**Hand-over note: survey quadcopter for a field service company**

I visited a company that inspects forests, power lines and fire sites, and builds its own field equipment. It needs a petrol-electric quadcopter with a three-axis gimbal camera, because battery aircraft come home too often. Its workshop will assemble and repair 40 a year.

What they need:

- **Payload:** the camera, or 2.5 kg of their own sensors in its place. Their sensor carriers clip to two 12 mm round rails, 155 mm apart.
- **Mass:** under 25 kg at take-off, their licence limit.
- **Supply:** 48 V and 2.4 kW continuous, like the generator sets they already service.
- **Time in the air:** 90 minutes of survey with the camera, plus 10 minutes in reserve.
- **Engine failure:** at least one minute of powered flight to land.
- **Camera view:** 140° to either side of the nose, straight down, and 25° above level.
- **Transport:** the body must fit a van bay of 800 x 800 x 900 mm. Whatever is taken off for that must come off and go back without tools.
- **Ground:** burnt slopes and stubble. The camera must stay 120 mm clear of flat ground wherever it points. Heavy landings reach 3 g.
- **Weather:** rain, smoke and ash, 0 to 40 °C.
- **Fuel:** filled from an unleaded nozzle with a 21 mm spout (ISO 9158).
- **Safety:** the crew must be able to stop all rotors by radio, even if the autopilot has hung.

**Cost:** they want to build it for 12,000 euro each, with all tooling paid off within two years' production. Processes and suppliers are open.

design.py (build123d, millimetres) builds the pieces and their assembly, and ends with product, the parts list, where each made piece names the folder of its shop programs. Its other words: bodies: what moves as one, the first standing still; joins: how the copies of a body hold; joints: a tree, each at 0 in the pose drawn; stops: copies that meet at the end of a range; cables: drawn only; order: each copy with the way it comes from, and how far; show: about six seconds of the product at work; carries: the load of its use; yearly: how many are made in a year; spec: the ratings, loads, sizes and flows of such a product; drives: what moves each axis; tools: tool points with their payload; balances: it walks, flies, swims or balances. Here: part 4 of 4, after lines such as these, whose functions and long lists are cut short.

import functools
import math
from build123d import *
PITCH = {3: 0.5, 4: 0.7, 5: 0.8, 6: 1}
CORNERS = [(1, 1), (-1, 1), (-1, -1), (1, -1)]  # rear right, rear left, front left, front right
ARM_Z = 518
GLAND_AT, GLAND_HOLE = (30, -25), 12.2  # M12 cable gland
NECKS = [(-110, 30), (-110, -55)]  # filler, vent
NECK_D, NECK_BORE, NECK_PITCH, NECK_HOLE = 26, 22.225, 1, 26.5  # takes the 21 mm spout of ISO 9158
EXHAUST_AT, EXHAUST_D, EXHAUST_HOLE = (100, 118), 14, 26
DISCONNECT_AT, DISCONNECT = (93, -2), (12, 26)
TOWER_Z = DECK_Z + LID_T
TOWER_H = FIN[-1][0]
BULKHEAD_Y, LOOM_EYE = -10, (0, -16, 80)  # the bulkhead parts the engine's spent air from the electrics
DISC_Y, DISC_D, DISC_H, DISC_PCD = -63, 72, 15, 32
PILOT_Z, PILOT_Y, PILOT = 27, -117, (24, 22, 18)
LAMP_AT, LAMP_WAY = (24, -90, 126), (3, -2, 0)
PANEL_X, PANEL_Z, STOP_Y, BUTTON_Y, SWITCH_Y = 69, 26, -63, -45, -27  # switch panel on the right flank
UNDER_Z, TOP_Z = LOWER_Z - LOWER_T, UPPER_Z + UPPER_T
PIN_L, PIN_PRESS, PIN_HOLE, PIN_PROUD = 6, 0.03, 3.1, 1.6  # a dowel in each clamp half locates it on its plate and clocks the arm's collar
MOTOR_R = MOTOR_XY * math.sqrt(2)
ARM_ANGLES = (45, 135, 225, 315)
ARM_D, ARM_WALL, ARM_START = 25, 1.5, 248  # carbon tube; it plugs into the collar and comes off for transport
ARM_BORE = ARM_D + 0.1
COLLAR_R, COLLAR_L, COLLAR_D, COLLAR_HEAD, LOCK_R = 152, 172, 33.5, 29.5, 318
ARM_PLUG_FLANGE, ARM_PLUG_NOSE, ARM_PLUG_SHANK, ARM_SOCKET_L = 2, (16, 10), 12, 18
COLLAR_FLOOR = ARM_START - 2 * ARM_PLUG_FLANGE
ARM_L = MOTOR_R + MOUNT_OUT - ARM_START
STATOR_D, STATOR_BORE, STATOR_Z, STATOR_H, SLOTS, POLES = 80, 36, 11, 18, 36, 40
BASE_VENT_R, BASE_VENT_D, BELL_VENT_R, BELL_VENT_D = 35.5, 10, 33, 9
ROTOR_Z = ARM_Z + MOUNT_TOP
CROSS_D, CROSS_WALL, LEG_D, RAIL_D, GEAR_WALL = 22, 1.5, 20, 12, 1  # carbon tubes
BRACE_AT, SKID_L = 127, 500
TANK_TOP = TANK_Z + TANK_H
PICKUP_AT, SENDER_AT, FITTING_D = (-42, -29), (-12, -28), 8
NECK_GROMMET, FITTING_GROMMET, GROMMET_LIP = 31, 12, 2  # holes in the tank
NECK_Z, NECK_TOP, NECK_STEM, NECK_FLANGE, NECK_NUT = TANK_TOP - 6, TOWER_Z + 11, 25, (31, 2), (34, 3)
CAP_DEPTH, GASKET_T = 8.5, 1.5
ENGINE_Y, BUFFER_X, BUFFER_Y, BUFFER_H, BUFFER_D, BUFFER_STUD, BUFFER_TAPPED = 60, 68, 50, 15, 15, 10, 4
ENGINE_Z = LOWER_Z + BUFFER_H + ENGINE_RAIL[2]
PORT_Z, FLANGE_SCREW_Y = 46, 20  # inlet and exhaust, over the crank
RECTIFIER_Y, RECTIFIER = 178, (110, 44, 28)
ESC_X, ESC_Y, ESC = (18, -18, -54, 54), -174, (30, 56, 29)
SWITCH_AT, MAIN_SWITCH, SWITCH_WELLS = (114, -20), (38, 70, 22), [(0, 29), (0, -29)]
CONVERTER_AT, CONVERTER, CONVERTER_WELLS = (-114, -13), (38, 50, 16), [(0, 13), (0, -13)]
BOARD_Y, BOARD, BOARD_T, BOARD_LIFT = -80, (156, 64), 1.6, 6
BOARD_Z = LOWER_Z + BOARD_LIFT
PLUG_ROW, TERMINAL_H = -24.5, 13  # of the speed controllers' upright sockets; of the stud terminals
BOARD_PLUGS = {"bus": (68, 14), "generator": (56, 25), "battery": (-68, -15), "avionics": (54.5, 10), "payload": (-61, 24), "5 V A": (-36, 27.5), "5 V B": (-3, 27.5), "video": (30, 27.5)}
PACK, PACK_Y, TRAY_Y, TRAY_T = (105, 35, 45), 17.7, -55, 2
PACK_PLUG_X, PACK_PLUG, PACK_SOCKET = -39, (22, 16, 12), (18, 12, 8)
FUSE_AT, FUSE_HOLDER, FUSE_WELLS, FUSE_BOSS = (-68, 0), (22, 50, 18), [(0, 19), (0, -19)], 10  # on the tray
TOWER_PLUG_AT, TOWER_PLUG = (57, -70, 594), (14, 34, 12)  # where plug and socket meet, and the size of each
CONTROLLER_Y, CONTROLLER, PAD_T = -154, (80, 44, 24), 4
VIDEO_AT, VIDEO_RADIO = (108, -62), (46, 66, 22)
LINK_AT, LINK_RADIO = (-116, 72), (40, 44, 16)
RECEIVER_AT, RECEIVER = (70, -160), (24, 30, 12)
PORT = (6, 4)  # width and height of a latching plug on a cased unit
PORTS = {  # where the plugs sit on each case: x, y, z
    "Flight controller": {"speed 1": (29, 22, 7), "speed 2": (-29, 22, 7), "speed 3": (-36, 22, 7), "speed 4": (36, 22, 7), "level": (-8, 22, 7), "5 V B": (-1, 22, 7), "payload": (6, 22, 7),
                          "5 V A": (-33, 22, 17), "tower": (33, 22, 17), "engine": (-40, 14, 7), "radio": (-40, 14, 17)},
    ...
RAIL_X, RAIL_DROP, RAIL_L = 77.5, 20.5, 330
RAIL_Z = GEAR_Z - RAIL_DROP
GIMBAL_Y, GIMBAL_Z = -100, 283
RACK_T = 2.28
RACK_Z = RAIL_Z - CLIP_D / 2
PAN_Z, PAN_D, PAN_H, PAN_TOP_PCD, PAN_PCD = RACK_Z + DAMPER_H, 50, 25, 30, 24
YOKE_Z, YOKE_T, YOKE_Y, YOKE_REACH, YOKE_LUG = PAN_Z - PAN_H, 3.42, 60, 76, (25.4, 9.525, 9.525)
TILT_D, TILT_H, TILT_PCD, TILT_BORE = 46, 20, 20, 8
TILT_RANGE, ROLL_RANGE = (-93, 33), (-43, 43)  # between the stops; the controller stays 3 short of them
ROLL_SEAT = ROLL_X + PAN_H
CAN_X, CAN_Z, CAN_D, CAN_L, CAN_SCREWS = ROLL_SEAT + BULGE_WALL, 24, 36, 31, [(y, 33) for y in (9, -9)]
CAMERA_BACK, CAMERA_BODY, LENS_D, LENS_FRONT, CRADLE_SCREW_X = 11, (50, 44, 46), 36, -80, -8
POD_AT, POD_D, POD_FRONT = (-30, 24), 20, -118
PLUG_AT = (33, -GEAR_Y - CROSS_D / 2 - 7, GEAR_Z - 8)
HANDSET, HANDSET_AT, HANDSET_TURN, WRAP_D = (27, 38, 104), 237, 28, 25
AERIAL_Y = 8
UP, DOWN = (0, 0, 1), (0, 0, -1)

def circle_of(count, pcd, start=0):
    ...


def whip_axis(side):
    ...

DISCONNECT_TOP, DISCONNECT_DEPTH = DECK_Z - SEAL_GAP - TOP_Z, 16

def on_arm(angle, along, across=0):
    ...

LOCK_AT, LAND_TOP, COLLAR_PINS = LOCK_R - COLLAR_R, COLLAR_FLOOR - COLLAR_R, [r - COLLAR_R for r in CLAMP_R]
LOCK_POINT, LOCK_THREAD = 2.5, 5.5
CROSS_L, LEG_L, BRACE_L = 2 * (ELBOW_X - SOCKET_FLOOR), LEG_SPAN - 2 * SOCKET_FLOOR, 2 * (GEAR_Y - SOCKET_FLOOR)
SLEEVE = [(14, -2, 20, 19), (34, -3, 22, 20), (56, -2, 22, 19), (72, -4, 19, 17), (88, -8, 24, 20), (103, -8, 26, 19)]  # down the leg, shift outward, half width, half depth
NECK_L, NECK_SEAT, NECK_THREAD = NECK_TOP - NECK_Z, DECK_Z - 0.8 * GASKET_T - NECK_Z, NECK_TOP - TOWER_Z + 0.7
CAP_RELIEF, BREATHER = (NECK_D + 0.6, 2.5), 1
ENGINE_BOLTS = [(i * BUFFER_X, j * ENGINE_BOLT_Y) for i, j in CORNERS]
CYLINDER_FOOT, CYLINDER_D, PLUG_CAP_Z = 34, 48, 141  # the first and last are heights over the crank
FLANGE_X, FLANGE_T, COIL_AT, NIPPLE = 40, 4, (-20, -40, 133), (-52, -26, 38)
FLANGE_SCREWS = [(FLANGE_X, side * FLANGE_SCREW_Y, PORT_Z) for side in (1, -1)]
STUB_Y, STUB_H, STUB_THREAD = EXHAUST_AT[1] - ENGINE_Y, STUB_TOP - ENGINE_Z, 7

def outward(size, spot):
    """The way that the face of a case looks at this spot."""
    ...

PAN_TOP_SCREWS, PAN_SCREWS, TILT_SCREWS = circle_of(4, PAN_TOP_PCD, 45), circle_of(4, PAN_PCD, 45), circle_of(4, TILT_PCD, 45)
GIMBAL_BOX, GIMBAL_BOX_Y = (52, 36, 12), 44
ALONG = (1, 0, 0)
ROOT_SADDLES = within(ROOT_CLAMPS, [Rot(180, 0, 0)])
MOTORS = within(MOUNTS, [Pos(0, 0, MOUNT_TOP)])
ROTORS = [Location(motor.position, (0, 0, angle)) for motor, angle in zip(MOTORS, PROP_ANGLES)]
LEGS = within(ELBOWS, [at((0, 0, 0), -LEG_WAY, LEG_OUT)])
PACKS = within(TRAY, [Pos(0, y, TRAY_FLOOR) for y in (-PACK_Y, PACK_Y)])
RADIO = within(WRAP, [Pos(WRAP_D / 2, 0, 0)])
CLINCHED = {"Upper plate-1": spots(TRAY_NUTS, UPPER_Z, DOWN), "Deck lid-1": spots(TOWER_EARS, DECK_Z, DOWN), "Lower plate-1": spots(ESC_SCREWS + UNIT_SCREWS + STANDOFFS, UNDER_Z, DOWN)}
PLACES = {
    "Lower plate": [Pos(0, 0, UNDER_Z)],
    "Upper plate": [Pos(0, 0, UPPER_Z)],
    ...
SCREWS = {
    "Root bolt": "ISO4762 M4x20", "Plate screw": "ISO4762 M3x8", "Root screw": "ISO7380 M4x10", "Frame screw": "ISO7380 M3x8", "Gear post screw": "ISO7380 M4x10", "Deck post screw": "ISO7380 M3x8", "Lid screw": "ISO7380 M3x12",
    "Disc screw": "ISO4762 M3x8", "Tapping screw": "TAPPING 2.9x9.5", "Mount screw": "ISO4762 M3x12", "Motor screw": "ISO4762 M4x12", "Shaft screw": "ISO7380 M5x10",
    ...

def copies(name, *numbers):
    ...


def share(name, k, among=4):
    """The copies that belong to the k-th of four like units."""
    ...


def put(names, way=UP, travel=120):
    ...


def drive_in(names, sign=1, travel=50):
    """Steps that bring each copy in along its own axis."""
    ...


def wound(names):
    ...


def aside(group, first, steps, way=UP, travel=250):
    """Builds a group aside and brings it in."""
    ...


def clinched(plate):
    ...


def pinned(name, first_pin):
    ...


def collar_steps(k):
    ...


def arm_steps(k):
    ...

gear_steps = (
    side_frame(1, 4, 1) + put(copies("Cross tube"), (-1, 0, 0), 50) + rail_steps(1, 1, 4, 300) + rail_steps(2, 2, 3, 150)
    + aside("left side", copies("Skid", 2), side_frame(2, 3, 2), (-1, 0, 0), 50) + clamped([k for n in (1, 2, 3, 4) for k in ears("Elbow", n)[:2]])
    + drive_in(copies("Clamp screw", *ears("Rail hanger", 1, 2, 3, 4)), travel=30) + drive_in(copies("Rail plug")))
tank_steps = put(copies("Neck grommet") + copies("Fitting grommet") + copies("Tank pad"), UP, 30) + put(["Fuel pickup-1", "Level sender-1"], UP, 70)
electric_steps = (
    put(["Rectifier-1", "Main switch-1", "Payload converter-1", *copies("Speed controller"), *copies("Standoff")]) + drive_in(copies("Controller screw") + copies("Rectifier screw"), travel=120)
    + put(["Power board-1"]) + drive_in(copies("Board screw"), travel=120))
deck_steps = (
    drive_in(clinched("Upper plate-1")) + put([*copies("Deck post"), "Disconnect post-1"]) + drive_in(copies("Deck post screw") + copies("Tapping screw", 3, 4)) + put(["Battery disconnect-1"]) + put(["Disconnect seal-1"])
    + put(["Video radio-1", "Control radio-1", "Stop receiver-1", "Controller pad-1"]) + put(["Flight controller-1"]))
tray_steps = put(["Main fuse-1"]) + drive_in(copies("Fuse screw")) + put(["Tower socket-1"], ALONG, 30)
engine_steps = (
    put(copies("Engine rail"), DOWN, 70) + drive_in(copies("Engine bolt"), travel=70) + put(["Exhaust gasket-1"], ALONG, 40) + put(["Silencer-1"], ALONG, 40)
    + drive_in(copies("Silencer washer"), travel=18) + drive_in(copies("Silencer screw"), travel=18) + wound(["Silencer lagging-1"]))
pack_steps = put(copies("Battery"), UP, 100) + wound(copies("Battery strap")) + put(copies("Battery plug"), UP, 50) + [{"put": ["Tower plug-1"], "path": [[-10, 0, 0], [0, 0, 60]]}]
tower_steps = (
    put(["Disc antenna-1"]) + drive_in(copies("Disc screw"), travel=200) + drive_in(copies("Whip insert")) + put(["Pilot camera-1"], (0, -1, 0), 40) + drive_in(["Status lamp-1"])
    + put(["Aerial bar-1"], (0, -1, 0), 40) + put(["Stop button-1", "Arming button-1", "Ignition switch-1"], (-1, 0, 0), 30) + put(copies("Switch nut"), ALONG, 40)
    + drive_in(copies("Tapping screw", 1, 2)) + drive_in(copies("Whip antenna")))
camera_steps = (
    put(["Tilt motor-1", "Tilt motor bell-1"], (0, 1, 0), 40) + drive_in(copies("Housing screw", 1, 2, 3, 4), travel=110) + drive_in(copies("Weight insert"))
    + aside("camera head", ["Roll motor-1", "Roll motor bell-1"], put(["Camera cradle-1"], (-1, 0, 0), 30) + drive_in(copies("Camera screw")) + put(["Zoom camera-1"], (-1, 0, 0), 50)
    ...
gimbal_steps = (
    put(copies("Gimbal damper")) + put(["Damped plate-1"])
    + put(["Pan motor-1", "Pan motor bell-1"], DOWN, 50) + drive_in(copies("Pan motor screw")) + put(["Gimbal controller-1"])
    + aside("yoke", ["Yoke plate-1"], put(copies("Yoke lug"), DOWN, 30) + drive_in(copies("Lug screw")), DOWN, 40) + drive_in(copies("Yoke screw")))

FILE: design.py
ORDER = (
    [{"put": ["Lower plate-1"]}] + drive_in(copies("Floor nut") + clinched("Lower plate-1")) + put(copies("Gear post") + copies("Tank post"), DOWN) + drive_in(copies("Gear post screw"))
    + put(copies("Frame post") + copies("Engine buffer")) + drive_in(copies("Frame screw", *range(1, 9)) + copies("Buffer screw")) + electric_steps
    + pinned("Root saddle", 1) + drive_in(copies("Root screw")) + [step for k in range(4) for step in collar_steps(k)] + pinned("Root clamp", len(ROOT_SADDLES) + 1) + drive_in(copies("Root bolt"))
    + aside("avionics deck", ["Upper plate-1"], deck_steps) + drive_in(copies("Plate screw") + copies("Frame screw", *range(9, 17)), travel=120)
    + aside("tank", ["Fuel tank-1"], tank_steps, DOWN) + put(copies("Tank washer"), DOWN, 30) + drive_in(copies("Tank screw"), travel=80)
    + aside("tray", ["Battery tray-1"], tray_steps) + drive_in(copies("Deck screw"), travel=120)
    + aside("power unit", ["Crankcase-1", "Crankshaft-1", "Cylinder-1", "Carburettor-1", "Fan housing-1"], engine_steps) + drive_in(copies("Buffer nut"), travel=180)
    + put(copies("Filler neck"), UP, 200) + put([*copies("Neck seal"), "Vent valve-1"], UP, 40)
    + aside("belly", ["Lower shell-1"], put(["Cable gland-1"], DOWN, 30) + put(["Gland nut-1"]) + put(copies("End strip") + copies("Side strip")), DOWN, 120)
    + put(copies("Gear saddle"), DOWN) + drive_in(copies("Saddle screw"))
    + aside("landing gear", ["Skid-1"], gear_steps, DOWN) + put(copies("Gear cap"), DOWN, 60) + drive_in(copies("Gear cap screw"))
    + put(["Upper shell-1"], UP, 250) + aside("lid", ["Deck lid-1"], drive_in(clinched("Deck lid-1"))) + drive_in(copies("Lid screw")) + put([*copies("Neck nut"), "Tailpipe-1", "Tower gasket-1"]) + pack_steps
    + aside("tower", ["Tower-1"], tower_steps) + drive_in(copies("Thumb screw"), travel=200) + put(copies("Cap gasket")) + put(["Filler cap-1", "Vent cap-1"])
    + aside("rack", ["Rack plate-1"], gimbal_steps, DOWN, 100) + drive_in(copies("Clip screw"))
    + aside("camera", ["Camera housing-1"], camera_steps, DOWN, 100) + drive_in(copies("Bracket screw"))
    + put(["Payload plug-1", "Payload socket-1"], (0, -1, 0)) + wound(["Plug tie-1", "Leg sleeve-1", "Leg wrap-1"])
    + aside("handset", ["Handset-1"], drive_in(["Handset aerial-1"]), Plane(RADIO[0]).x_dir, 80) + wound(["Handset strap-1"])
    + [step for k in range(4) for step in arm_steps(k)] + put(copies("Anticlockwise propeller") + copies("Clockwise propeller")) + drive_in(copies("Propeller screw")))


def pairs(first, second, how):
    """Joins each of the first copies to the second copies, which are shared out evenly."""
    return [[a, second[k * len(second) // len(first)], how] for k, a in enumerate(first)]


JOINS = [
    *pairs(copies("Floor nut"), ["Lower plate-1"], "press"), *[[nut, plate, "press"] for plate in CLINCHED for nut in clinched(plate)],
    *pairs(copies("End strip") + copies("Side strip"), ["Lower shell-1"], "glue"), ["Tower gasket-1", "Deck lid-1", "glue"],  # the gasket has an adhesive back
    *pairs(copies("Arm pin"), copies("Root saddle") + copies("Root clamp"), "press"), *pairs(copies("Root clamp"), copies("Arm collar"), "clamp"),
    *pairs(copies("Arm socket"), copies("Arm collar"), "glue"), *pairs(copies("Arm plug"), copies("Arm tube"), "glue"),
    *pairs(copies("Collar bush"), copies("Arm collar"), "press"), *pairs(copies("Arm bush"), copies("Arm tube"), "press"),
    *pairs(copies("Motor mount"), copies("Arm tube"), "clamp"), *pairs(copies("Mount pin"), copies("Motor mount"), "press"),
    *pairs(copies("Stator"), copies("Motor base"), "glue"), *pairs(copies("Rotor bearing outer"), copies("Motor base"), "press"), *pairs(copies("Rotor bearing inner"), copies("Rotor shaft"), "press"),
    *pairs(copies("Magnet ring"), copies("Motor bell"), "glue"), *pairs(copies("Rotor shaft"), copies("Motor bell"), "press"),
    *pairs(copies("Motor lead bush"), copies("Motor base"), "press"),
    *pairs(copies("Gear cap"), copies("Cross tube"), "clamp"), *pairs(copies("Elbow"), copies("Cross tube"), "clamp"), *pairs(copies("Elbow"), copies("Leg"), "clamp"),
    *pairs(copies("Tee", 1, 2, 3, 4), copies("Leg"), "clamp"), *pairs(copies("Tee", 5, 6, 7, 8), copies("Leg"), "clamp"),
    *pairs(copies("Tee", 1, 4, 2, 3), copies("Skid"), "clamp"), *pairs(copies("Tee", 5, 8, 6, 7), copies("Brace"), "clamp"), *pairs(copies("Foot", 1, 4, 2, 3), copies("Skid"), "press"),
    *pairs(copies("Rail hanger"), copies("Cross tube"), "clamp"), *pairs(copies("Rail hanger", 1, 4, 2, 3), copies("Rail"), "clamp"), *pairs(copies("Rack clip"), copies("Rail"), "clamp"),
    *pairs(copies("Rail plug", 1, 4, 2, 3), copies("Rail"), "press"),
    *pairs(copies("Neck grommet") + copies("Fitting grommet"), ["Fuel tank-1"], "snap"), ["Vent valve-1", "Filler neck-2", "press"], ["Silencer lagging-1", "Silencer-1", "tie"],
    *pairs([*copies("Filler neck"), "Fuel pickup-1", "Level sender-1"], copies("Neck grommet") + copies("Fitting grommet"), "press"),
    ["Battery disconnect-1", "Disconnect post-1", "glue"], ["Tower socket-1", "Battery tray-1", "glue"], ["Tower plug-1", "Tower socket-1", "press"], *pairs(copies("Battery plug"), copies("Battery"), "press"),
    *pairs(copies("Whip insert"), ["Tower-1"], "press"), *pairs(["Pilot camera-1", "Status lamp-1"], ["Tower-1"], "glue"),
    *pairs(["Video radio-1", "Control radio-1", "Stop receiver-1"], ["Upper plate-1"], "glue"), ["Gimbal controller-1", "Damped plate-1", "glue"],  # double-sided tape, which peels off
    *pairs(["Upper plate-1", "Flight controller-1"], ["Controller pad-1"], "glue"),  # the pad is self-adhesive on both sides
    *[[damper, plate, "snap"] for damper in copies("Gimbal damper") for plate in ("Rack plate-1", "Damped plate-1")],
    *[[strap, held, "tie"] for strap in copies("Battery strap") for held in ["Battery tray-1", *copies("Battery")]],
    ["Gimbal bearing outer-1", "Camera cover-1", "glue"], ["Gimbal bearing inner-1", "Stub axle-1", "press"],
    *pairs(copies("Weight insert"), ["Camera housing-1"], "press"), *pairs(["Window-1", "Rangefinder-1"], ["Camera dome-1"], "glue"),
    ["Plug tie-1", "Cross tube-2", "tie"], ["Plug tie-1", "Payload socket-1", "tie"],
    *pairs(["Leg sleeve-1", "Leg wrap-1"], ["Leg-3"], "press"),  # stretched round the leg and closed by hook-and-loop tape
    ["Handset strap-1", "Leg wrap-1", "tie"], ["Handset strap-1", "Handset-1", "tie"],
]

ROTOR_NAMES = ("rear right rotor", "rear left rotor", "front left rotor", "front right rotor")
PROPELLERS = ("Anticlockwise propeller-1", "Clockwise propeller-1", "Anticlockwise propeller-2", "Clockwise propeller-2")
BODIES = {
    "frame": ["Lower plate-1"],
    **{name: [PROPELLERS[k], *[c for piece in ("Motor bell", "Magnet ring", "Rotor shaft", "Rotor bearing inner", "Inner spacer", "Shaft washer", "Shaft screw", "Propeller screw") for c in share(piece, k)]] for k, name in enumerate(ROTOR_NAMES)},
    "crank": ["Crankshaft-1"],
    "yoke": ["Gimbal bearing inner-1", *[c for piece in ("Pan motor bell", "Yoke plate", "Yoke lug", "Lug screw", "Yoke screw", "Idler bracket", "Motor bracket", "Bracket screw", "Stub axle", "Pivot screw", "Tilt motor") for c in copies(piece)]],
    "housing": [c for piece in ("Camera housing", "Camera cover", "Cover screw", "Housing screw", "Tilt motor bell", "Gimbal bearing outer", "Roll motor", "Roll motor screw", "Camera interface",
                                "Balance weight", "Weight insert", "Weight screw", "Camera dome", "Dome screw", "Window", "Rangefinder") for c in copies(piece)],
    "camera": [c for piece in ("Zoom camera", "Camera cradle", "Roll motor bell", "Camera screw", "Cradle screw") for c in copies(piece)],
}


def made(name, material, finish, **more):
    return {name: {"folder": name.lower().replace(" ", "_"), "material": material, "finish": finish, **more}}


def bought(name, sold_as, finish, material, grams, **more):
    return {name: {"bought": sold_as, "finish": finish, "material": material, "grams": grams, **more}}


def thread(d, a, b, male=False, pitch=None):
    return {"male": male, "d": d, "pitch": pitch or PITCH[d], "from": list(a), "to": list(b)}


def tapped(d, places, z0, z1):
    return [thread(d, (x, y, z0), (x, y, z1)) for x, y in places]


def carbon_tube(name, d, wall, length):
    """Roll-wrapped stock, which its seller cuts to length."""
    return bought(name, f"carbon tube {d} x {d - 2 * wall:g}, twill, cut to {length:.0f}", "#45474b plastic", "carbon fibre", round(0.00155 * math.pi * (d - wall) * wall * length))


RED, BLACK, CARBON, NYLON = "#e01c0c paint", "#1c1c1e anodised aluminium", "#45474b paint", "#2c2d30 plastic"
RED_ANODISED = "#d8200f anodised aluminium"
AL, AL7, STEEL = "aluminium 6061-T6", "aluminium 7075-T6", "stainless steel 303"
ENGINE_SET = "generator set, 32 cm3 two-stroke with ignition, throttle servo, fan, cooling shroud and three-phase generator 48 V 2.4 kW"
MOTOR_KIT = "frameless outrunner motor kit 8018, 36 slots, 40 poles, 100 KV, 48 V, 2 N m, 3.4 N m peak"
PAN_MOTOR = "gimbal motor 5010 with bearings, magnetic encoder and slip ring, 12 V, 0.25 N m"
TILT_MOTOR = "gimbal motor 4108 with bearings and magnetic encoder, hollow shaft, 12 V, 0.15 N m"
ROLL_MOTOR = "gimbal motor 5010 with bearings and magnetic encoder, hollow shaft, 12 V, 0.25 N m"
BUFFER_THREADS = [thread(4, (0, 0, 0), (0, 0, BUFFER_TAPPED)), thread(4, (0, 0, BUFFER_H), (0, 0, BUFFER_H + BUFFER_STUD), True)]
A2, HARD = [{"material": f"stainless steel {grade}", "finish": "stainless steel"} for grade in (304, 420)]
PAYLOAD_PLUG = "sealed inline connector pair, 8 pins, 5 A"

PIECES = {
    **made("Upper shell", "ASA", RED), **made("Lower shell", "ASA", RED), **made("Deck lid", "aluminium 5052-H32", RED), **made("Tower", "PA12", RED), **made("Aerial bar", "PA12", NYLON),
    **made("End strip", "PA12", NYLON), **made("Side strip", "PA12", NYLON),
    **made("Lower plate", AL7, BLACK), **made("Upper plate", AL7, BLACK), **made("Root saddle", AL7, BLACK), **made("Root clamp", AL7, BLACK),
    **made("Frame post", AL, "aluminium"), **made("Deck post", AL, "aluminium"), **made("Gear post", AL, "aluminium"), **made("Tank post", AL, "aluminium"),
    **carbon_tube("Arm tube", ARM_D, ARM_WALL, ARM_L), **carbon_tube("Cross tube", CROSS_D, CROSS_WALL, CROSS_L), **carbon_tube("Leg", LEG_D, GEAR_WALL, LEG_L),
    **carbon_tube("Brace", LEG_D, GEAR_WALL, BRACE_L), **carbon_tube("Skid", LEG_D, GEAR_WALL, SKID_L), **carbon_tube("Rail", RAIL_D, GEAR_WALL, RAIL_L),
    **made("Arm collar", AL, BLACK, threads=[thread(5, (-COLLAR_D / 2, 0, LOCK_AT), (-ARM_BORE / 2, 0, LOCK_AT))]),
    **made("Lock screw", "alloy steel 42CrMo4", "blackened steel", threads=[thread(5, (0, 0, 0), (0, 0, LOCK_THREAD), True)]), **made("Motor mount", AL, BLACK),
    **made("Motor base", AL, BLACK), **made("Motor bell", AL, BLACK), **made("Rotor shaft", STEEL, "stainless steel"), **made("Bearing spacer", AL, "aluminium"), **made("Inner spacer", AL, "aluminium"),
    **made("Gear saddle", AL, BLACK), **made("Gear cap", AL, BLACK),
    **made("Elbow", "PA12", NYLON), **made("Tee", "PA12", NYLON), **made("Rail hanger", "PA12", NYLON), **made("Rack clip", "PA12", NYLON), **made("Foot", "rubber NBR", "black rubber"),
    **made("Fuel tank", "HDPE", "#e8e4d8 plastic"), **made("Tank pad", "foam", "dark grey foam"),
    **made("Neck nut", AL, RED_ANODISED, threads=[thread(NECK_D, (0, 0, 0), (0, 0, NECK_NUT[1]), False, NECK_PITCH)]),
    **made("Filler neck", AL, RED_ANODISED, threads=[thread(NECK_D, (0, 0, NECK_L), (0, 0, NECK_L - NECK_THREAD), True, NECK_PITCH)]),
    **{k: v for name in ("Filler cap", "Vent cap") for k, v in made(name, AL, RED_ANODISED, threads=[thread(NECK_D, (0, 0, 0), (0, 0, CAP_DEPTH - CAP_RELIEF[1]), False, NECK_PITCH)]).items()},
    **made("Cap gasket", "rubber NBR", "black rubber"), **made("Neck seal", "rubber NBR", "black rubber"), **made("Engine rail", AL, "aluminium"),
    **made("Tower gasket", "rubber FKM", "#b01a10 rubber"), **made("Disconnect seal", "rubber FKM", "#b01a10 rubber"), **made("Disconnect post", "PA12", NYLON),
    **made("Power board", "FR4", "green"), **made("Battery tray", "PA12", NYLON), **made("Controller pad", "foam", "dark grey foam"),
    **made("Rack plate", AL, BLACK), **made("Damped plate", AL, BLACK), **made("Yoke plate", AL, CARBON), **made("Yoke lug", AL, BLACK), **made("Idler bracket", AL, BLACK), **made("Motor bracket", AL, BLACK), **made("Stub axle", STEEL, "stainless steel"),
    **made("Camera housing", "PA12", "#f2f3f7 paint"), **made("Camera cover", "PA12", "#f2f3f7 paint"), **made("Camera dome", "PA12", "#19191b plastic"),
    **made("Camera cradle", "PA12", NYLON), **made("Balance weight", "stainless steel 304", "stainless steel"),
    **{name: {"bought": size, **A2} for name, size in SCREWS.items()},
    "Floor nut": {"bought": "CLINCH M4", **HARD}, "Clinch nut": {"bought": "CLINCH M3", **HARD},
    "Arm pin": {"bought": f"ISO2338 3x{PIN_L}"}, "Mount pin": {"bought": f"ISO2338 3x{PIN_L}"},
    "Clamp nut": {"bought": "ISO10511 M3", **A2}, "Clip nut": {"bought": "ISO10511 M3", **A2}, "Buffer nut": {"bought": "ISO10511 M4", **A2},
    "Whip insert": {"bought": "INSERT M6x8"}, "Weight insert": {"bought": "INSERT M3x6"}, "Switch nut": {"bought": "ISO4035 M6x0.75"},
    **bought("Arming button", "sealed miniature push button, bush M6 x 0.75, 1 A", "black plastic", "plastic", 3, threads=[thread(6, (0, 0, 5), (0, 0, -3), True, 0.75)]),
    **bought("Stop button", "sealed miniature latching push button, opens when pressed, bush M6 x 0.75, 1 A", "red plastic", "plastic", 3, threads=[thread(6, (0, 0, 5), (0, 0, -3), True, 0.75)]),
    **bought("Ignition switch", "sealed miniature toggle switch, bush M6 x 0.75, 3 A", "chrome", "plastic", 4, threads=[thread(6, (0, 0, 5), (0, 0, -3), True, 0.75)]),
    "Rotor bearing inner": {"bought": "BEARING 6901"}, "Rotor bearing outer": {"bought": "BEARING 6901"}, "Gimbal bearing inner": {"bought": "BEARING 688"}, "Gimbal bearing outer": {"bought": "BEARING 688"},
    **bought("Shaft washer", "large or penny washer ISO7093 M5, 15 x 1, zinc steel", "zinc steel", "mild steel", 1.2),
    **bought("Tank washer", "large or penny washer M5, 25 x 1.5, zinc steel", "zinc steel", "mild steel", 5.5),
    **bought("Thumb screw", "knurled thumb screw M3 x 8, with collar and locking patch, head 12 x 7.5", "blackened steel", STEEL, 3.6, threads=[thread(3, (0, 0, 0), (0, 0, -8), True)]),
    **bought("Standoff", "aluminium round spacer M3 x 6, plain, outside 6", "aluminium", "aluminium", 0.33),
    **bought("Motor lead bush", "flanged rubber cable bush for a 10 mm hole", "black rubber", "rubber", 0.3),
    **bought("Arm bush", "flanged rubber cable bush for a 22 mm bore", "black rubber", "rubber NBR", 1.3), **bought("Collar bush", "flanged rubber cable bush for a 25 mm bore", "black rubber", "rubber NBR", 1.5),
    **bought("Arm socket", "keyed round socket, 3 poles, 60 A, 80 A peak", "black plastic", "plastic", 10), **bought("Arm plug", "keyed round plug, 3 poles, 60 A, 80 A peak", "black plastic", "plastic", 10),
    **bought("Rail plug", "rubber end plug for 12 mm tube", "black rubber", "rubber", 0.8), "Cable gland": {"bought": "GLAND M12", "finish": "black plastic"}, "Gland nut": {"bought": "ISO4035 M12x1.5"},
    **bought("Engine buffer", "rubber buffer mount 15 x 15 M4, stud 10 mm and tapped hole, oil-resistant", "black rubber", "rubber NBR", 8, threads=BUFFER_THREADS),
    **bought("Gimbal damper", "hollow damper ball 17 x 15 for 9 mm holes, 500 g load", "black rubber", "silicone", 2),
    **bought("Stator", MOTOR_KIT, "copper", "electrical steel", 250), **bought("Magnet ring", MOTOR_KIT, "#1c1c1e paint", "steel", 140),
    **bought("Anticlockwise propeller", "folding carbon propeller 29.2 x 9.5, anticlockwise", "#3c3f47 plastic", "carbon fibre", 150),
    **bought("Clockwise propeller", "folding carbon propeller 29.2 x 9.5, clockwise", "#3c3f47 plastic", "carbon fibre", 150),
    **bought("Cylinder", ENGINE_SET, "aluminium", "aluminium", 750, threads=[thread(5, (x, y, z), (x - 10, y, z)) for x, y, z in FLANGE_SCREWS]),
    **bought("Carburettor", ENGINE_SET, "dark grey paint", "aluminium", 330), **bought("Fan housing", ENGINE_SET, "dark grey paint", "aluminium", 260),
    **bought("Crankcase", ENGINE_SET, "aluminium", "aluminium", 1750, threads=tapped(5, ENGINE_BOLTS, 0, 9)), **bought("Crankshaft", ENGINE_SET, "blackened steel", "steel", 700),
    **bought("Silencer", "silencer for a 32 cm3 two-stroke, outlet M14 x 1", "stainless steel", "stainless steel", 190, threads=[thread(EXHAUST_D, (EXHAUST_AT[0], STUB_Y, STUB_H), (EXHAUST_AT[0], STUB_Y, STUB_H - STUB_THREAD - 1), True, 1)]),
    **bought("Exhaust gasket", "exhaust gasket for a 32 cm3 two-stroke, graphite on a steel core, 1 mm, 500 C", "blackened steel", "graphite", 2),
    **bought("Silencer washer", "wedge lock washer pair M5, DIN 25201, 5.4 x 9 x 2.2, stainless A4, 500 C", "stainless steel", "stainless steel", 0.6),
    **bought("Tailpipe", "exhaust elbow with union nut M14 x 1 and rain collar", "stainless steel", "stainless steel", 23, threads=[thread(EXHAUST_D, (0, 0, -STUB_THREAD), (0, 0, 0), False, 1)]),
    **bought("Silencer lagging", "foil-faced silica exhaust blanket 5 mm, 1000 C, with lacing wire", "aluminium", "silica fibre", 25),
    **bought("Rectifier", "engine controller with three-phase rectifier, starter and charge limit, 48 V 60 A", BLACK, "aluminium", 300),
    **bought("Speed controller", "brushless speed controller 12S, 60 A, 80 A peak, potted, XT60 plug", BLACK, "aluminium", 80),
    **bought("Battery", "hard-case lithium polymer battery 6S 22.2 V 1800 mAh 75C with balancing protection board and thermistor", "#24407c plastic", "plastic", 300),
    **bought("Battery plug", "keyed battery plug, 2 poles, 120 A", "black plastic", "plastic", 14),
    **bought("Main switch", "solid-state main switch 60 V 200 A with soft start, stop loop, battery current sensor and fused 5 A outlet", BLACK, "aluminium", 110),
    **bought("Payload converter", "potted DC converter 36-75 V to 12 V 6 A", BLACK, "aluminium", 65),
    **bought("Stop receiver", "flight termination receiver 920 MHz with relay contact and its own transmitter, 12-60 V", "#d8b41c plastic", "plastic", 15),
    **bought("Tower socket", "latching socket, 2 coaxial and 20 signal contacts", "black plastic", "plastic", 9), **bought("Tower plug", "latching plug, 2 coaxial and 20 signal contacts", "grey plastic", "plastic", 10),
    **bought("Main fuse", "covered holder with bolt-down MIDI fuse 80 A 58 V", "black plastic", "plastic", 30),
    **bought("Battery strap", "hook-and-loop strap 16 x 300", "black fabric", "fabric", 6, flexible=True),
    **bought("Flight controller", "flight controller with three inertial units and two barometers, 5 V 3 W", "#d9731a plastic", "aluminium", 75),
    **bought("Video radio", "video transmitter 5.7 GHz with two camera inputs, 12 V 8 W", BLACK, "aluminium", 90), **bought("Control radio", "control and telemetry radio 2.4 GHz, 5 V 2 W", BLACK, "aluminium", 35),
    **bought("Disc antenna", "satellite receiver with compass, disc 72, 5 V 1 W", "#22252c plastic", "plastic", 55, threads=tapped(3, circle_of(3, DISC_PCD, 90), 0, 7)),
    **bought("Whip antenna", "whip antenna 166, 50 ohm, M6 stud with coaxial lead", "#2a2a30 plastic", "plastic", 18, threads=[thread(6, (0, 0, 0), (0, 0, -7), True)]),
    **bought("Pilot camera", "pilot's camera 24 x 22, 5 to 36 V 1 W", "#3d4048 plastic", "plastic", 12), **bought("Status lamp", "status lamp 12 mm, LED, 5 V", "#55505a plastic", "plastic", 4),
    **bought("Battery disconnect", "sealed socket with loop plug, 120 A", "#d8b41c plastic", "plastic", 24),
    **bought("Fuel pickup", "fuel pickup with barb for 3 mm hose, flop tube and weighted filter", "brass", "brass", 11),
    **bought("Level sender", "capacitive fuel level sender for petrol, probe 8 x 48, 5 V", "black plastic", "aluminium", 12), **bought("Vent valve", "roll-over vent valve for petrol, push-in, for a 22.5 mm bore", "white plastic", "acetal (POM)", 7),
    **bought("Neck grommet", "fuel tank grommet for a 31 mm hole, 25 mm stem", "black rubber", "rubber NBR", 3.5), **bought("Fitting grommet", "fuel tank grommet for a 12 mm hole, 8 mm stem", "black rubber", "rubber NBR", 1),
    **bought("Gimbal controller", "three-axis gimbal controller, 12 V 3 A", BLACK, "aluminium", 35),
    **bought("Pan motor", PAN_MOTOR, BLACK, "aluminium", 95, threads=tapped(3, PAN_TOP_SCREWS, PAN_H, PAN_H - 5.5)), **bought("Pan motor bell", PAN_MOTOR, BLACK, "aluminium", 55, threads=tapped(3, PAN_SCREWS, 0, 6.2)),
    **bought("Tilt motor", TILT_MOTOR, BLACK, "aluminium", 65, threads=tapped(3, TILT_SCREWS, TILT_H, TILT_H - 5.5)), **bought("Tilt motor bell", TILT_MOTOR, BLACK, "aluminium", 45, threads=tapped(3, TILT_SCREWS, 0, 6.2)),
    **bought("Roll motor", ROLL_MOTOR, BLACK, "aluminium", 85, threads=tapped(3, PAN_TOP_SCREWS, PAN_H, PAN_H - 5.5)), **bought("Roll motor bell", ROLL_MOTOR, BLACK, "aluminium", 55, threads=tapped(3, PAN_SCREWS, 0, 6.2)),
    **bought("Camera interface", "video encoder with roll motor driver and 5 V outlet, round case 36, 12 V 3 W", BLACK, "aluminium", 65, threads=tapped(3, [(z - CAN_Z, y) for y, z in CAN_SCREWS], 0, 6)),
    **bought("Zoom camera", "zoom block camera 20x with inertial sensor, 12 V 4 W", "#20242c plastic", "plastic", 200,
             threads=[thread(3, (CRADLE_SCREW_X, 0, side * CAMERA_BODY[2] / 2), (CRADLE_SCREW_X, 0, side * (CAMERA_BODY[2] / 2 - 6.5))) for side in (1, -1)]),
    **bought("Window", "coated glass window 50 x 2", "clear", "glass", 10), **bought("Rangefinder", "laser rangefinder module 15 x 25, 5 V 0.5 W", "#3a4450 plastic", "plastic", 10),
    **bought("Payload plug", PAYLOAD_PLUG, "#b9cdd2 plastic", "plastic", 9), **bought("Payload socket", PAYLOAD_PLUG, "black plastic", "plastic", 10),
    **bought("Plug tie", "nylon cable tie 3.6 x 140", "black plastic", "PA6", 0.6, flexible=True),
    **bought("Handset", "hand-held radio with its own battery", "#f4d40c plastic", "plastic", 190, threads=[thread(6, (HANDSET[0] / 2, AERIAL_Y, HANDSET[2] / 2), (HANDSET[0] / 2, AERIAL_Y, HANDSET[2] / 2 - 7))]),
    **bought("Handset aerial", "rubber aerial 107 for a hand-held radio", "black plastic", "plastic", 12, threads=[thread(6, (0, 0, 0), (0, 0, -6), True)]),
    **bought("Handset strap", "hook-and-loop strap 18 x 200", "black fabric", "fabric", 4, flexible=True), **bought("Leg wrap", "neoprene wrap 100 wide with hook-and-loop closure", "black fabric", "foam", 10),
    **bought("Leg sleeve", "padded neoprene wrap with microphone pouch", "#3b3a4e fabric", "foam", 45),
}


def cable(d, finish, *corners, body="frame"):
    """A lead along straight runs with round corners. A name among the corners gives the body of those that follow."""
    points = []
    for corner in corners:
        if isinstance(corner, str):
            body = corner
        else:
            points.append((body, Vector(corner)))
    runs = [b[1] - a[1] for a, b in zip(points, points[1:])]
    room = [run.length if k in (0, len(runs) - 1) and len(runs) > 1 else run.length / 2 for k, run in enumerate(runs)]
    through = [(*points[0], runs[0])]
    for k, (name, point) in enumerate(points[1:-1]):
        back = min(room[k], room[k + 1], max(6 * d * math.tan(math.radians(runs[k].get_angle(runs[k + 1])) / 2), 12))
        through += [(name, point - runs[k].normalized() * back, runs[k]), (name, point + runs[k + 1].normalized() * back, runs[k + 1])]
    through.append((*points[-1], runs[-1]))
    kept = [p for k, p in enumerate(through) if k == 0 or (p[1] - through[k - 1][1]).length > 0.5]
    return {"d": d, "finish": finish, "through": [[name, [round(v, 2) for v in point], [round(v, 3) for v in way.normalized()]] for name, point, way in kept]}


def board_plug(name, height, shift=0):
    x, y = BOARD_PLUGS[name]
    return Vector(x + shift, BOARD_Y + y, BOARD_Z + BOARD_T + height)


CASES = {"Flight controller": CONTROLLER, "Video radio": VIDEO_RADIO, "Control radio": LINK_RADIO, "Stop receiver": RECEIVER, "Main switch": MAIN_SWITCH, "Payload converter": CONVERTER}


def leaves(unit, lead, run):
    """The first two corners of a lead: at its plug on a case, and so far straight out."""
    spot = PORTS[unit][lead]
    way = outward(CASES[unit], spot)
    start = PLACES[unit][0].position + spot + way * PORT[1]
    return [start, start + way * run]


def enters(unit, lead, run):
    return leaves(unit, lead, run)[::-1]


def at_height(point, z):
    return point.X, point.Y, z


def phase_leads(k, n):
    """One of the three leads from a speed controller to the arm's socket, and from the arm's plug to its stator."""
    i, j = CORNERS[k]
    x, lane, lift, arm = ESC_X[k], ESC_REAR + 9, 3 * n, lambda along, across, z: (*on_arm(ARM_ANGLES[k], along, across), z)
    z = ARM_Z + lift + (8 if j > 0 else -2)
    way = [(i * LANE_X, lane, z), (i * LANE_X, 20, z), arm(123, 0, ARM_Z + lift)] if j > 0 else [(i * 84, lane, z), arm(119, 0, ARM_Z + lift)]
    along, across = circle_of(3, 3.6)[n]
    rise = MOTOR_R + BASE_VENT_R + along
    return [cable(2.8, "black rubber", (x, ESC_REAR, z), (x, lane, z), *way, arm(COLLAR_FLOOR - ARM_SOCKET_L, 0, ARM_Z + lift)),
            cable(2.8, "black rubber", arm(ARM_START + ARM_PLUG_SHANK, 0, ARM_Z + lift), arm(LOCK_R, 0, ARM_Z + lift), arm(MOTOR_R - 60, across, ARM_Z - along), arm(rise, across, ARM_Z - along),
                  arm(rise, across, ROTOR_Z + STATOR_Z - 2.5))]


def under_tray(lead, start, run=10):
    """The way forward under the tray and up through the hatch to the flight controller."""
    turn_up, plug = enters("Flight controller", lead, run)
    return [start, at_height(start, UNDER_TRAY), at_height(turn_up, UNDER_TRAY), turn_up, plug]


def on_tower(x, y, z):
    return x, y, TOWER_Z + z


def from_eye(d, finish, dx, dy, *corners):
    """A lead that parts from the loom at its eye in the tower."""
    x, y, z = LOOM_EYE
    return cable(d, finish, on_tower(x + dx, y + dy, z - 4), on_tower(x + dx, y + dy, z + 18), *[on_tower(*corner) for corner in corners])


def coax(side):
    seat, way = whip_axis(side)
    foot = seat - way * 11
    return from_eye(1.8, "#b0784c plastic", 1.5 * side, -1.5, (14 * side, -60, 90), (18 * side, -66, 40), (foot.X, -80, foot.Z - 3), foot)


def tower_socket(y, z=0):
    """The first two corners of a lead from the back of the tower's socket."""
    start = Vector(TOWER_PLUG_AT) + (TOWER_PLUG[0], y, z)
    return [start, start + (12, 0, 0)]


def pack_lead(pack, side):
    start = PACKS[pack].position + (PACK_PLUG_X - PACK_PLUG[0] / 2, 4 * side, PACK[2] + PACK_PLUG[2] / 2)
    return [start, Vector(FUSE_AT[0], start.Y, start.Z)]


def to_payload(dx, dy):
    """The way of a lead down through the gland and over the cross tube to the payload plug."""
    (x, y), (plug_x, plug_y, plug_z) = GLAND_AT, PLUG_AT
    return [(x + dx, y + dy, 526 + dy), (x + dx, y + dy, 406 - dy), (x + 6 + dx, y - 20, 406 - dy), (x + 6 + dx, y - 34, 431 + dy), (2 + dx, plug_y - dy, 431 + dy), (2 + dx, plug_y - dy, plug_z + dx), (plug_x - 14, plug_y - dy, plug_z + dx)]


def on_gimbal(x, y, z):
    return x, GIMBAL_Y + y, GIMBAL_Z + z


def from_slip_ring(x, y):
    """Down the pan motor's shaft and along the yoke's slot."""
    level = YOKE_Z - 2.5
    return [(x, GIMBAL_Y + y, level + 8), (x, GIMBAL_Y + y, level), (31, GIMBAL_Y + y, level)]


def on_leg(x, y, s):
    return (LEGS[2] * Pos(x, y, -s)).position


ESC_REAR, LANE_X, UNDER_TRAY, FUSE_TOP = ESC_Y + ESC[1] / 2, 87, 531, TOP_Z + FUSE_BOSS + FUSE_HOLDER[2]

SOCKET_Y, LOOP_Z = BOARD_Y + PLUG_ROW, TOP_Z + DISCONNECT_TOP - DISCONNECT_DEPTH
YOKE_LEAD_Z = YOKE_Z + 2.5  # the leads on the yoke pass under the dampers as it pans
GENERATOR_LEADS = [(-2.1, 507.5), (2.1, 507.5), (0, 511)]  # in trefoil, clear of the lower plate's edge while the engine shakes

# Supply rails
#   48 V: generator (2.4 kW, 50 A) through the rectifier, in parallel with two 6S packs in series (1.8 Ah, 135 A; 120 A plugs), which have an 80 A fuse between them
#     and the 120 A disconnect behind them. Both end on the main switch, whose sensor lets the engine controller hold the charge to 9 A
#   48 V bus, behind the main switch (200 A), by 160 A studs on the power board: 47 A in hover with a full tank, 115 A for seconds at full thrust
#   48 V avionics, 5 A from the main switch's inlet side, so that it stays on after a stop: the board's three converters and the payload converter, each behind its own fuse
#   12 V, 6 A from the payload converter: gimbal controller (3 A), camera and camera interface (0.7 A)
#   5 V, 0.5 A from the camera interface: rangefinder (0.1 A)
#   12 V, 2.5 A from the power board: video radio and pilot's camera (0.8 A)
#   5 V A and 5 V B, 2.5 A each from the power board: flight controller, and through it disc antenna, control radio, level sender and lamp
# Loads
#   each rotor motor: its own 60 A speed controller (29 A at full thrust through an XT60 pair, signal lead from the flight controller), three 14 AWG leads through the arm's plug; no brake, no encoder
#   generator, ignition and throttle servo: the rectifier's engine controller, which the flight controller commands; the ignition switch earths the ignition
#   pan and tilt motors with their encoders: the gimbal controller, which the flight controller commands through the payload plug
#   roll motor with its encoder, camera and rangefinder: the camera interface, which the gimbal controller reaches through the slip ring of the pan motor
#   stop: the stop button and the stop receiver lie in one loop that holds the main switch on; either of them, or a broken lead, cuts all four speed controllers and the ignition,
#     without the flight controller. The rotors are stopped by radio, and only then does a hand go between them
CABLES = [
    *[lead for k in range(4) for n in (-1, 0, 1) for lead in phase_leads(k, n)],
    *[cable(3.5, colour, (x + dx, ESC_REAR, 508), (x + dx, SOCKET_Y - 22, 508), (x + dx, SOCKET_Y - 22, 554), (x + dx, SOCKET_Y, 554), (x + dx, SOCKET_Y, BOARD_Z + BOARD_T + 12))
      for x in ESC_X for dx, colour in ((3.6, "red rubber"), (-3.6, "black rubber"))],
    *[cable(1.6, "white plastic", (x, ESC_REAR, 506), (x, ESC_REAR + 26, 506), *enters("Flight controller", f"speed {k + 1}", 8)) for k, x in enumerate((29, -29, -43, 43))],
    # generator and packs to the main switch and the board
    *[cable(4, "#c8901c rubber", (-46, ENGINE_Y + 27 + s, z), (s - LANE_X, ENGINE_Y + 27 + s, z), (s - LANE_X, RECTIFIER_Y - 8 - s, z), (-RECTIFIER[0] / 2, RECTIFIER_Y - 8 - s, z)) for s, z in GENERATOR_LEADS],
    cable(5, "red rubber", (RECTIFIER[0] / 2, RECTIFIER_Y - 8, 511), (LANE_X, RECTIFIER_Y - 8, 511), (LANE_X, 70, 511), *enters("Main switch", "generator", 24)),
    cable(5, "black rubber", (RECTIFIER[0] / 2, RECTIFIER_Y - 8, 505), (LANE_X - 3, RECTIFIER_Y - 8, 505), (LANE_X - 3, -4, 505), (60, -32, 519), board_plug("generator", TERMINAL_H - 3)),
    cable(5, "red rubber", *leaves("Main switch", "bus", 12), board_plug("bus", TERMINAL_H - 3)),
    cable(2.5, "red plastic", *leaves("Main switch", "avionics", 14), (60, -44, UNDER_TRAY + 1), board_plug("avionics", 23), board_plug("avionics", 8)),
    *[cable(5, colour, *pack_lead(pack, side), (FUSE_AT[0], TRAY_Y - 12 * side, FUSE_TOP)) for pack, side, colour in ((0, 1, "red silicone"), (1, -1, "black silicone"))],
    cable(5, "black silicone", *pack_lead(0, -1), (FUSE_AT[0], -98, 570), board_plug("battery", TERMINAL_H)),
    cable(5, "red silicone", *pack_lead(1, 1), (FUSE_AT[0], -6, 578), (DISCONNECT_AT[0], -8, 566), (DISCONNECT_AT[0], -8, LOOP_Z)),
    cable(5, "red silicone", (DISCONNECT_AT[0], 4, LOOP_Z), (DISCONNECT_AT[0], 4, 568), *enters("Main switch", "battery", 18)),
    # avionics
    cable(2.5, "red plastic", *under_tray("5 V A", board_plug("5 V A", 6), 15)),
    cable(2.5, "red plastic", *under_tray("5 V B", board_plug("5 V B", 6))),
    cable(2, "yellow plastic", *under_tray("level", Vector(*SENDER_AT, TANK_TOP + GROMMET_LIP + 14))),
    cable(2.5, "red plastic", board_plug("video", 6), at_height(board_plug("video", 0), UNDER_TRAY - 2), (68, -58, UNDER_TRAY - 2), *enters("Video radio", "12 V", 13)),
    cable(2.5, "red plastic", board_plug("payload", 8), board_plug("payload", 23), (-70, -34, UNDER_TRAY), *enters("Payload converter", "in", 16)),
    *[cable(2.4, colour, *[corner + (0, dx, 0) for corner in leaves("Payload converter", "out", 14)], (-60, -43 + dx, 524), (14, -43 + dx, 524), *to_payload(dx, -1.3)) for dx, colour in ((1.3, "red plastic"), (-1.3, "black plastic"))],
    cable(2.4, "black plastic", *leaves("Video radio", "payload", 10), (71, -47, 527), *to_payload(1.3, 1.3)),
    cable(2.4, "grey plastic", *leaves("Flight controller", "payload", 10), (6, -118, UNDER_TRAY), (6, -36, UNDER_TRAY), *to_payload(-1.3, 1.3)),  # commands to the gimbal and the camera
    cable(2.5, "grey plastic", *leaves("Flight controller", "engine", 14), (-66, -126, 553), (-93, -110, 553), (-93, -70, 540), (-93, 100, 540), (-70, 135, 541), (-30, 135, 541), (-30, 135, 520), (-30, RECTIFIER_Y - RECTIFIER[1] / 2, 520)),
    cable(2, "grey plastic", *leaves("Flight controller", "radio", 46), (-92, -100, 570), (-92, 18, 570), (-94, 46, 570), *enters("Control radio", "controller", 13)),
    cable(2.5, "grey plastic", (-20, RECTIFIER_Y - RECTIFIER[1] / 2, 524), (-20, 134, 524), (-20, 134, 570), (-50, 120, 588), (-50, 30, 590), (-50, 30, ENGINE_Z + PORT_Z + 11)),
    cable(2, "grey plastic", *leaves("Main switch", "engine", 14), (79, 62, 510), (79, 162, 516), (RECTIFIER[0] / 2, 162, 518)),
    cable(2, "orange plastic", *leaves("Stop receiver", "switch", 14), (78, -100, 567), (78, -34, 560), (76, -12, 552), (88, 2, 552), *enters("Main switch", "stop", 20)),
    cable(4, "black silicone", (-20, ENGINE_Y, ENGINE_Z + PLUG_CAP_Z), (-43, ENGINE_Y, ENGINE_Z + PLUG_CAP_Z), (-43, ENGINE_Y + COIL_AT[1], ENGINE_Z + COIL_AT[2] - 6),
          (COIL_AT[0] - 10, ENGINE_Y + COIL_AT[1], ENGINE_Z + COIL_AT[2] - 6)),  # shielded ignition lead
    cable(5, "#d6c84a rubber", (*PICKUP_AT, TANK_TOP + 15), (*PICKUP_AT, 522), (-50, -8, 530), (NIPPLE[0], 8, ENGINE_Z + NIPPLE[2]), (NIPPLE[0], ENGINE_Y + NIPPLE[1], ENGINE_Z + NIPPLE[2])),  # fuel hose, without its two clips
    # from the tower's socket
    cable(3.5, "black plastic", *tower_socket(-13), (83, -112, 590), (33, -112, 584), *enters("Flight controller", "tower", 14)),
    cable(2, "orange plastic", *tower_socket(-9, 3), (88, -150, 594), *enters("Stop receiver", "button", 26)),
    cable(1.8, "#b0784c plastic", *tower_socket(-4), (96, -114, 584), *enters("Video radio", "aerial", 15)),
    cable(2, "yellow plastic", *tower_socket(1), (104, -116, 588), *enters("Video radio", "pilot", 17)),
    cable(1.8, "#b0784c plastic", *tower_socket(7, 3), (78, -30, 597), (76, -3, 598), (-91, -3, 598), (-92, 50, 594), *enters("Control radio", "aerial", 30)),
    cable(2, "white plastic", *tower_socket(12), (76, -30, 594), (72, 0, 594), (-56, 0, 594), (-56, 26, 594), (-56, 26, ENGINE_Z + PORT_Z + 11)),
    # the tower's loom, whose loop lets the tower rise 170 before its plug is pulled
    cable(6, "black fabric", Vector(TOWER_PLUG_AT) - (TOWER_PLUG[0], 0, 0), (-14, -70, 596), on_tower(-44, -70, 34), on_tower(0, -82, 50), on_tower(38, -60, 50), on_tower(*LOOM_EYE[:2], 42), on_tower(*LOOM_EYE[:2], LOOM_EYE[2] - 4)),
    from_eye(2.5, "black plastic", 0, 1.5, (0, DISC_Y, 128), (0, DISC_Y, TOWER_H)),
    from_eye(1.6, "black plastic", 0, -1.5, (2, -75, LAMP_AT[2]), Vector(LAMP_AT) - Vector(LAMP_WAY).normalized() * 13),
    from_eye(2, "yellow plastic", -1.5, 0, (-8, -50, 96), (-8, -60, PILOT_Z), (0, -80, PILOT_Z), (0, PILOT_Y + PILOT[2], PILOT_Z)),
    *[from_eye(2, colour, 1.5, dy, (20, -34 + 3 * dy, 92), (20, y, PANEL_Z), (PANEL_X - 18, y, PANEL_Z)) for dy, y, colour in ((-0.8, STOP_Y, "orange plastic"), (0, BUTTON_Y, "white plastic"), (0.8, SWITCH_Y, "white plastic"))],
    coax(1), coax(-1),
    # gimbal
    cable(3.5, "black plastic", (PLUG_AT[0] + 36, PLUG_AT[1] - 3, PLUG_AT[2] + 3), (102, PLUG_AT[1] - 8, PLUG_AT[2] + 3), (135, -168, 392), (135, -120, 392), (112, -70, 408), (GIMBAL_BOX[0] / 2, -60, 409)),
    *[cable(2.5, colour, (x, GIMBAL_Y + GIMBAL_BOX_Y - GIMBAL_BOX[1] / 2, 411), (x, GIMBAL_Y, 411), (x, GIMBAL_Y, PAN_Z - 1)) for x, colour in ((1.4, "red plastic"), (-1.4, "black plastic"))],
    *[cable(d, "black plastic", *from_slip_ring(-1.2, y), (46, GIMBAL_Y + y, YOKE_LEAD_Z), (72, GIMBAL_Y - 26 + y, YOKE_LEAD_Z), (110, GIMBAL_Y - 26 + y, YOKE_Z - 8), (165, GIMBAL_Y - 20 + y, 360), (160, GIMBAL_Y - 20 + y, 300),
            (108, GIMBAL_Y - 12 + y, 286), (84, GIMBAL_Y - 6 + y, 280), "housing", on_gimbal(CAN_X + CAN_L - 4, y, CAN_Z - CAN_D / 2), body="yoke") for d, y in ((2.6, -1.8), (2, 0.6))],  # the can's loop leaves over the yoke, and gives the slack for the tilt
    cable(1.6, "black plastic", *from_slip_ring(-0.6, 2.4), (45, GIMBAL_Y + 2.4, YOKE_LEAD_Z), (32, GIMBAL_Y + 32, YOKE_LEAD_Z), (0, GIMBAL_Y + 46, YOKE_LEAD_Z), (0, GIMBAL_Y + 76, YOKE_LEAD_Z), on_gimbal(0, 76, 50), on_gimbal(0, 57.5, 42), on_gimbal(0, 57.5, TILT_D / 2), body="yoke"),
    cable(2.2, "black plastic", on_gimbal(CAMERA_BACK, 0, 0), "housing", on_gimbal(CAN_X + 14, 0, -1), on_gimbal(CAN_X + 14, 0, CAN_Z - CAN_D / 2), body="camera"),  # twists in the roll motor's shaft
    cable(2.2, "black plastic", on_gimbal(ROLL_SEAT, 0, CAN_Z - 4), on_gimbal(CAN_X, 0, CAN_Z - 4), body="housing"),
    cable(1.4, "black plastic", on_gimbal(POD_FRONT + 26, *POD_AT), on_gimbal(-72, *POD_AT), on_gimbal(-64, -23, 20), on_gimbal(-52, -23, 22), on_gimbal(-40, -18, 37), on_gimbal(16, 0, CAN_Z + 12), on_gimbal(CAN_X, 0, CAN_Z + 12), body="housing"),
    cable(1.5, "steel", (-55, GIMBAL_Y - 6, RACK_Z), (-62, GIMBAL_Y - 3, RACK_Z + 14), (-54, GIMBAL_Y + 2, PAN_Z + 12), (-44, GIMBAL_Y + 6, PAN_Z + RACK_T)),  # safety cord
    cable(1.5, "steel", (-RAIL_X, 72, RAIL_Z - RAIL_D / 2), (-68, 72, 251), (-60, 80, 251), (-RAIL_X, 84, RAIL_Z - RAIL_D / 2)),  # tie-down loop, outside the gimbal's sweep
    cable(2.5, "black plastic", on_leg(-24, 0, 26), (-152, -128, 388), (-124, -100, 380), (-106, -78, 388), (-102, -72, 412), (-60, -62, 412), (-GIMBAL_BOX[0] / 2, -60, 409)),  # the radio's sound lead
    cable(3.5, "black plastic", on_leg(26, -4, HANDSET_AT - HANDSET[2] / 2 - 9), on_leg(27, -2, 140), on_leg(24, 14, 118), on_leg(8, 16, SLEEVE[-1][0])),
    cable(5, "#8a9a6a fabric", on_leg(-6, 12, HANDSET_AT + 40), on_leg(-18, 16, HANDSET_AT + 58), on_leg(-50, 16, HANDSET_AT + 170)),  # the wrap's loose tail
]

CENTRE = [0, GIMBAL_Y, GIMBAL_Z]
SPIN = lambda turns: {**{name: 360 * turns * (-1) ** k for k, name in enumerate(ROTOR_NAMES)}, "engine": 360 * 4 * turns}

product = {
    "name": "Hybrid survey quadcopter with gimbal camera",
    "yearly": 40,
    "pieces": PIECES,
    "bodies": BODIES,
    "joins": JOINS,
    "joints": [
        *[{"name": name, "type": "hinge", "on": "frame", "moves": name, "at": list(rotor.position), "axis": list(UP)} for name, rotor in zip(ROTOR_NAMES, ROTORS)],
        {"name": "engine", "type": "hinge", "on": "frame", "moves": "crank", "at": [0, ENGINE_Y, ENGINE_Z], "axis": [0, 1, 0]},
        {"name": "pan", "type": "hinge", "on": "frame", "moves": "yoke", "at": [0, GIMBAL_Y, YOKE_Z], "axis": list(UP), "range": [-70, 250]},  # 160 each way from the nose
        {"name": "tilt", "type": "hinge", "on": "yoke", "moves": "housing", "at": CENTRE, "axis": [0, 1, 0], "range": list(TILT_RANGE)},
        {"name": "roll", "type": "hinge", "on": "housing", "moves": "camera", "at": CENTRE, "axis": list(ALONG), "range": list(ROLL_RANGE)},
    ],
    "stops": [*[{"joint": "tilt", "at": end, "between": ["Camera housing-1", "Motor bracket-1"]} for end in TILT_RANGE],
              *[{"joint": "roll", "at": end, "between": ["Camera cradle-1", "Camera housing-1"]} for end in ROLL_RANGE]],
    "drives": [
        *[{"joint": name, "by": [f"Stator-{k + 1}", f"Magnet ring-{k + 1}"], "rated": 2, "peak": 3.4, "speed": 21000} for k, name in enumerate(ROTOR_NAMES)],
        {"joint": "engine", "by": ["Crankcase-1", "Crankshaft-1"], "rated": 2, "peak": 2.3, "speed": 78000},  # drives only the generator on its own shaft; the controller sets its throttle
        {"joint": "pan", "by": ["Pan motor-1", "Pan motor bell-1"], "rated": 0.25, "peak": 0.5, "speed": 90},
        {"joint": "tilt", "by": ["Tilt motor-1", "Tilt motor bell-1"], "rated": 0.15, "peak": 0.3, "speed": 90},
        {"joint": "roll", "by": ["Roll motor-1", "Roll motor bell-1"], "rated": 0.25, "peak": 0.5, "speed": 90},
    ],
    "tools": [{"on": "Rack plate-1", "at": [0, GIMBAL_Y, RACK_Z], "payload_kg": 2.5}],
    "carries": [{"on": ["Rack plate-1"], "newtons": 25}, {"on": ["Fuel tank-1"], "newtons": 25}],
    "balances": True,
    "cables": CABLES,
    "order": ORDER,
    "show": [
        {"move": SPIN(2), "seconds": 1},
        {"move": {**SPIN(6), "pan": 90}, "seconds": 1.3, "steady": True},
        {"move": {**SPIN(10), "tilt": -90}, "seconds": 1.3, "steady": True},
        {"move": {**SPIN(14), "pan": -70, "tilt": -25, "roll": 40}, "seconds": 1.3, "steady": True},
        {"move": {**SPIN(18), "pan": 0, "tilt": 0, "roll": 0}, "seconds": 1.3, "steady": True},
    ],
    "spec": {
        "grams": 15500,
        "volts": 48, "watts": 2400,
        "hot": {"Crankcase-1": 90, "Cylinder-1": 200, "Silencer-1": 350},
        "flows": [{"of": "petrol", "bar": 0.05, "in": [*NECKS[0], NECK_TOP - 3], "out": [*PICKUP_AT, TANK_TOP + 13], "bore": 2}],
        "loads": [{"on": "Motor mount-1", "newtons": 98, "way": list(UP), "at": list(MOTORS[0].position)}],  # a rotor's full thrust
    },
}
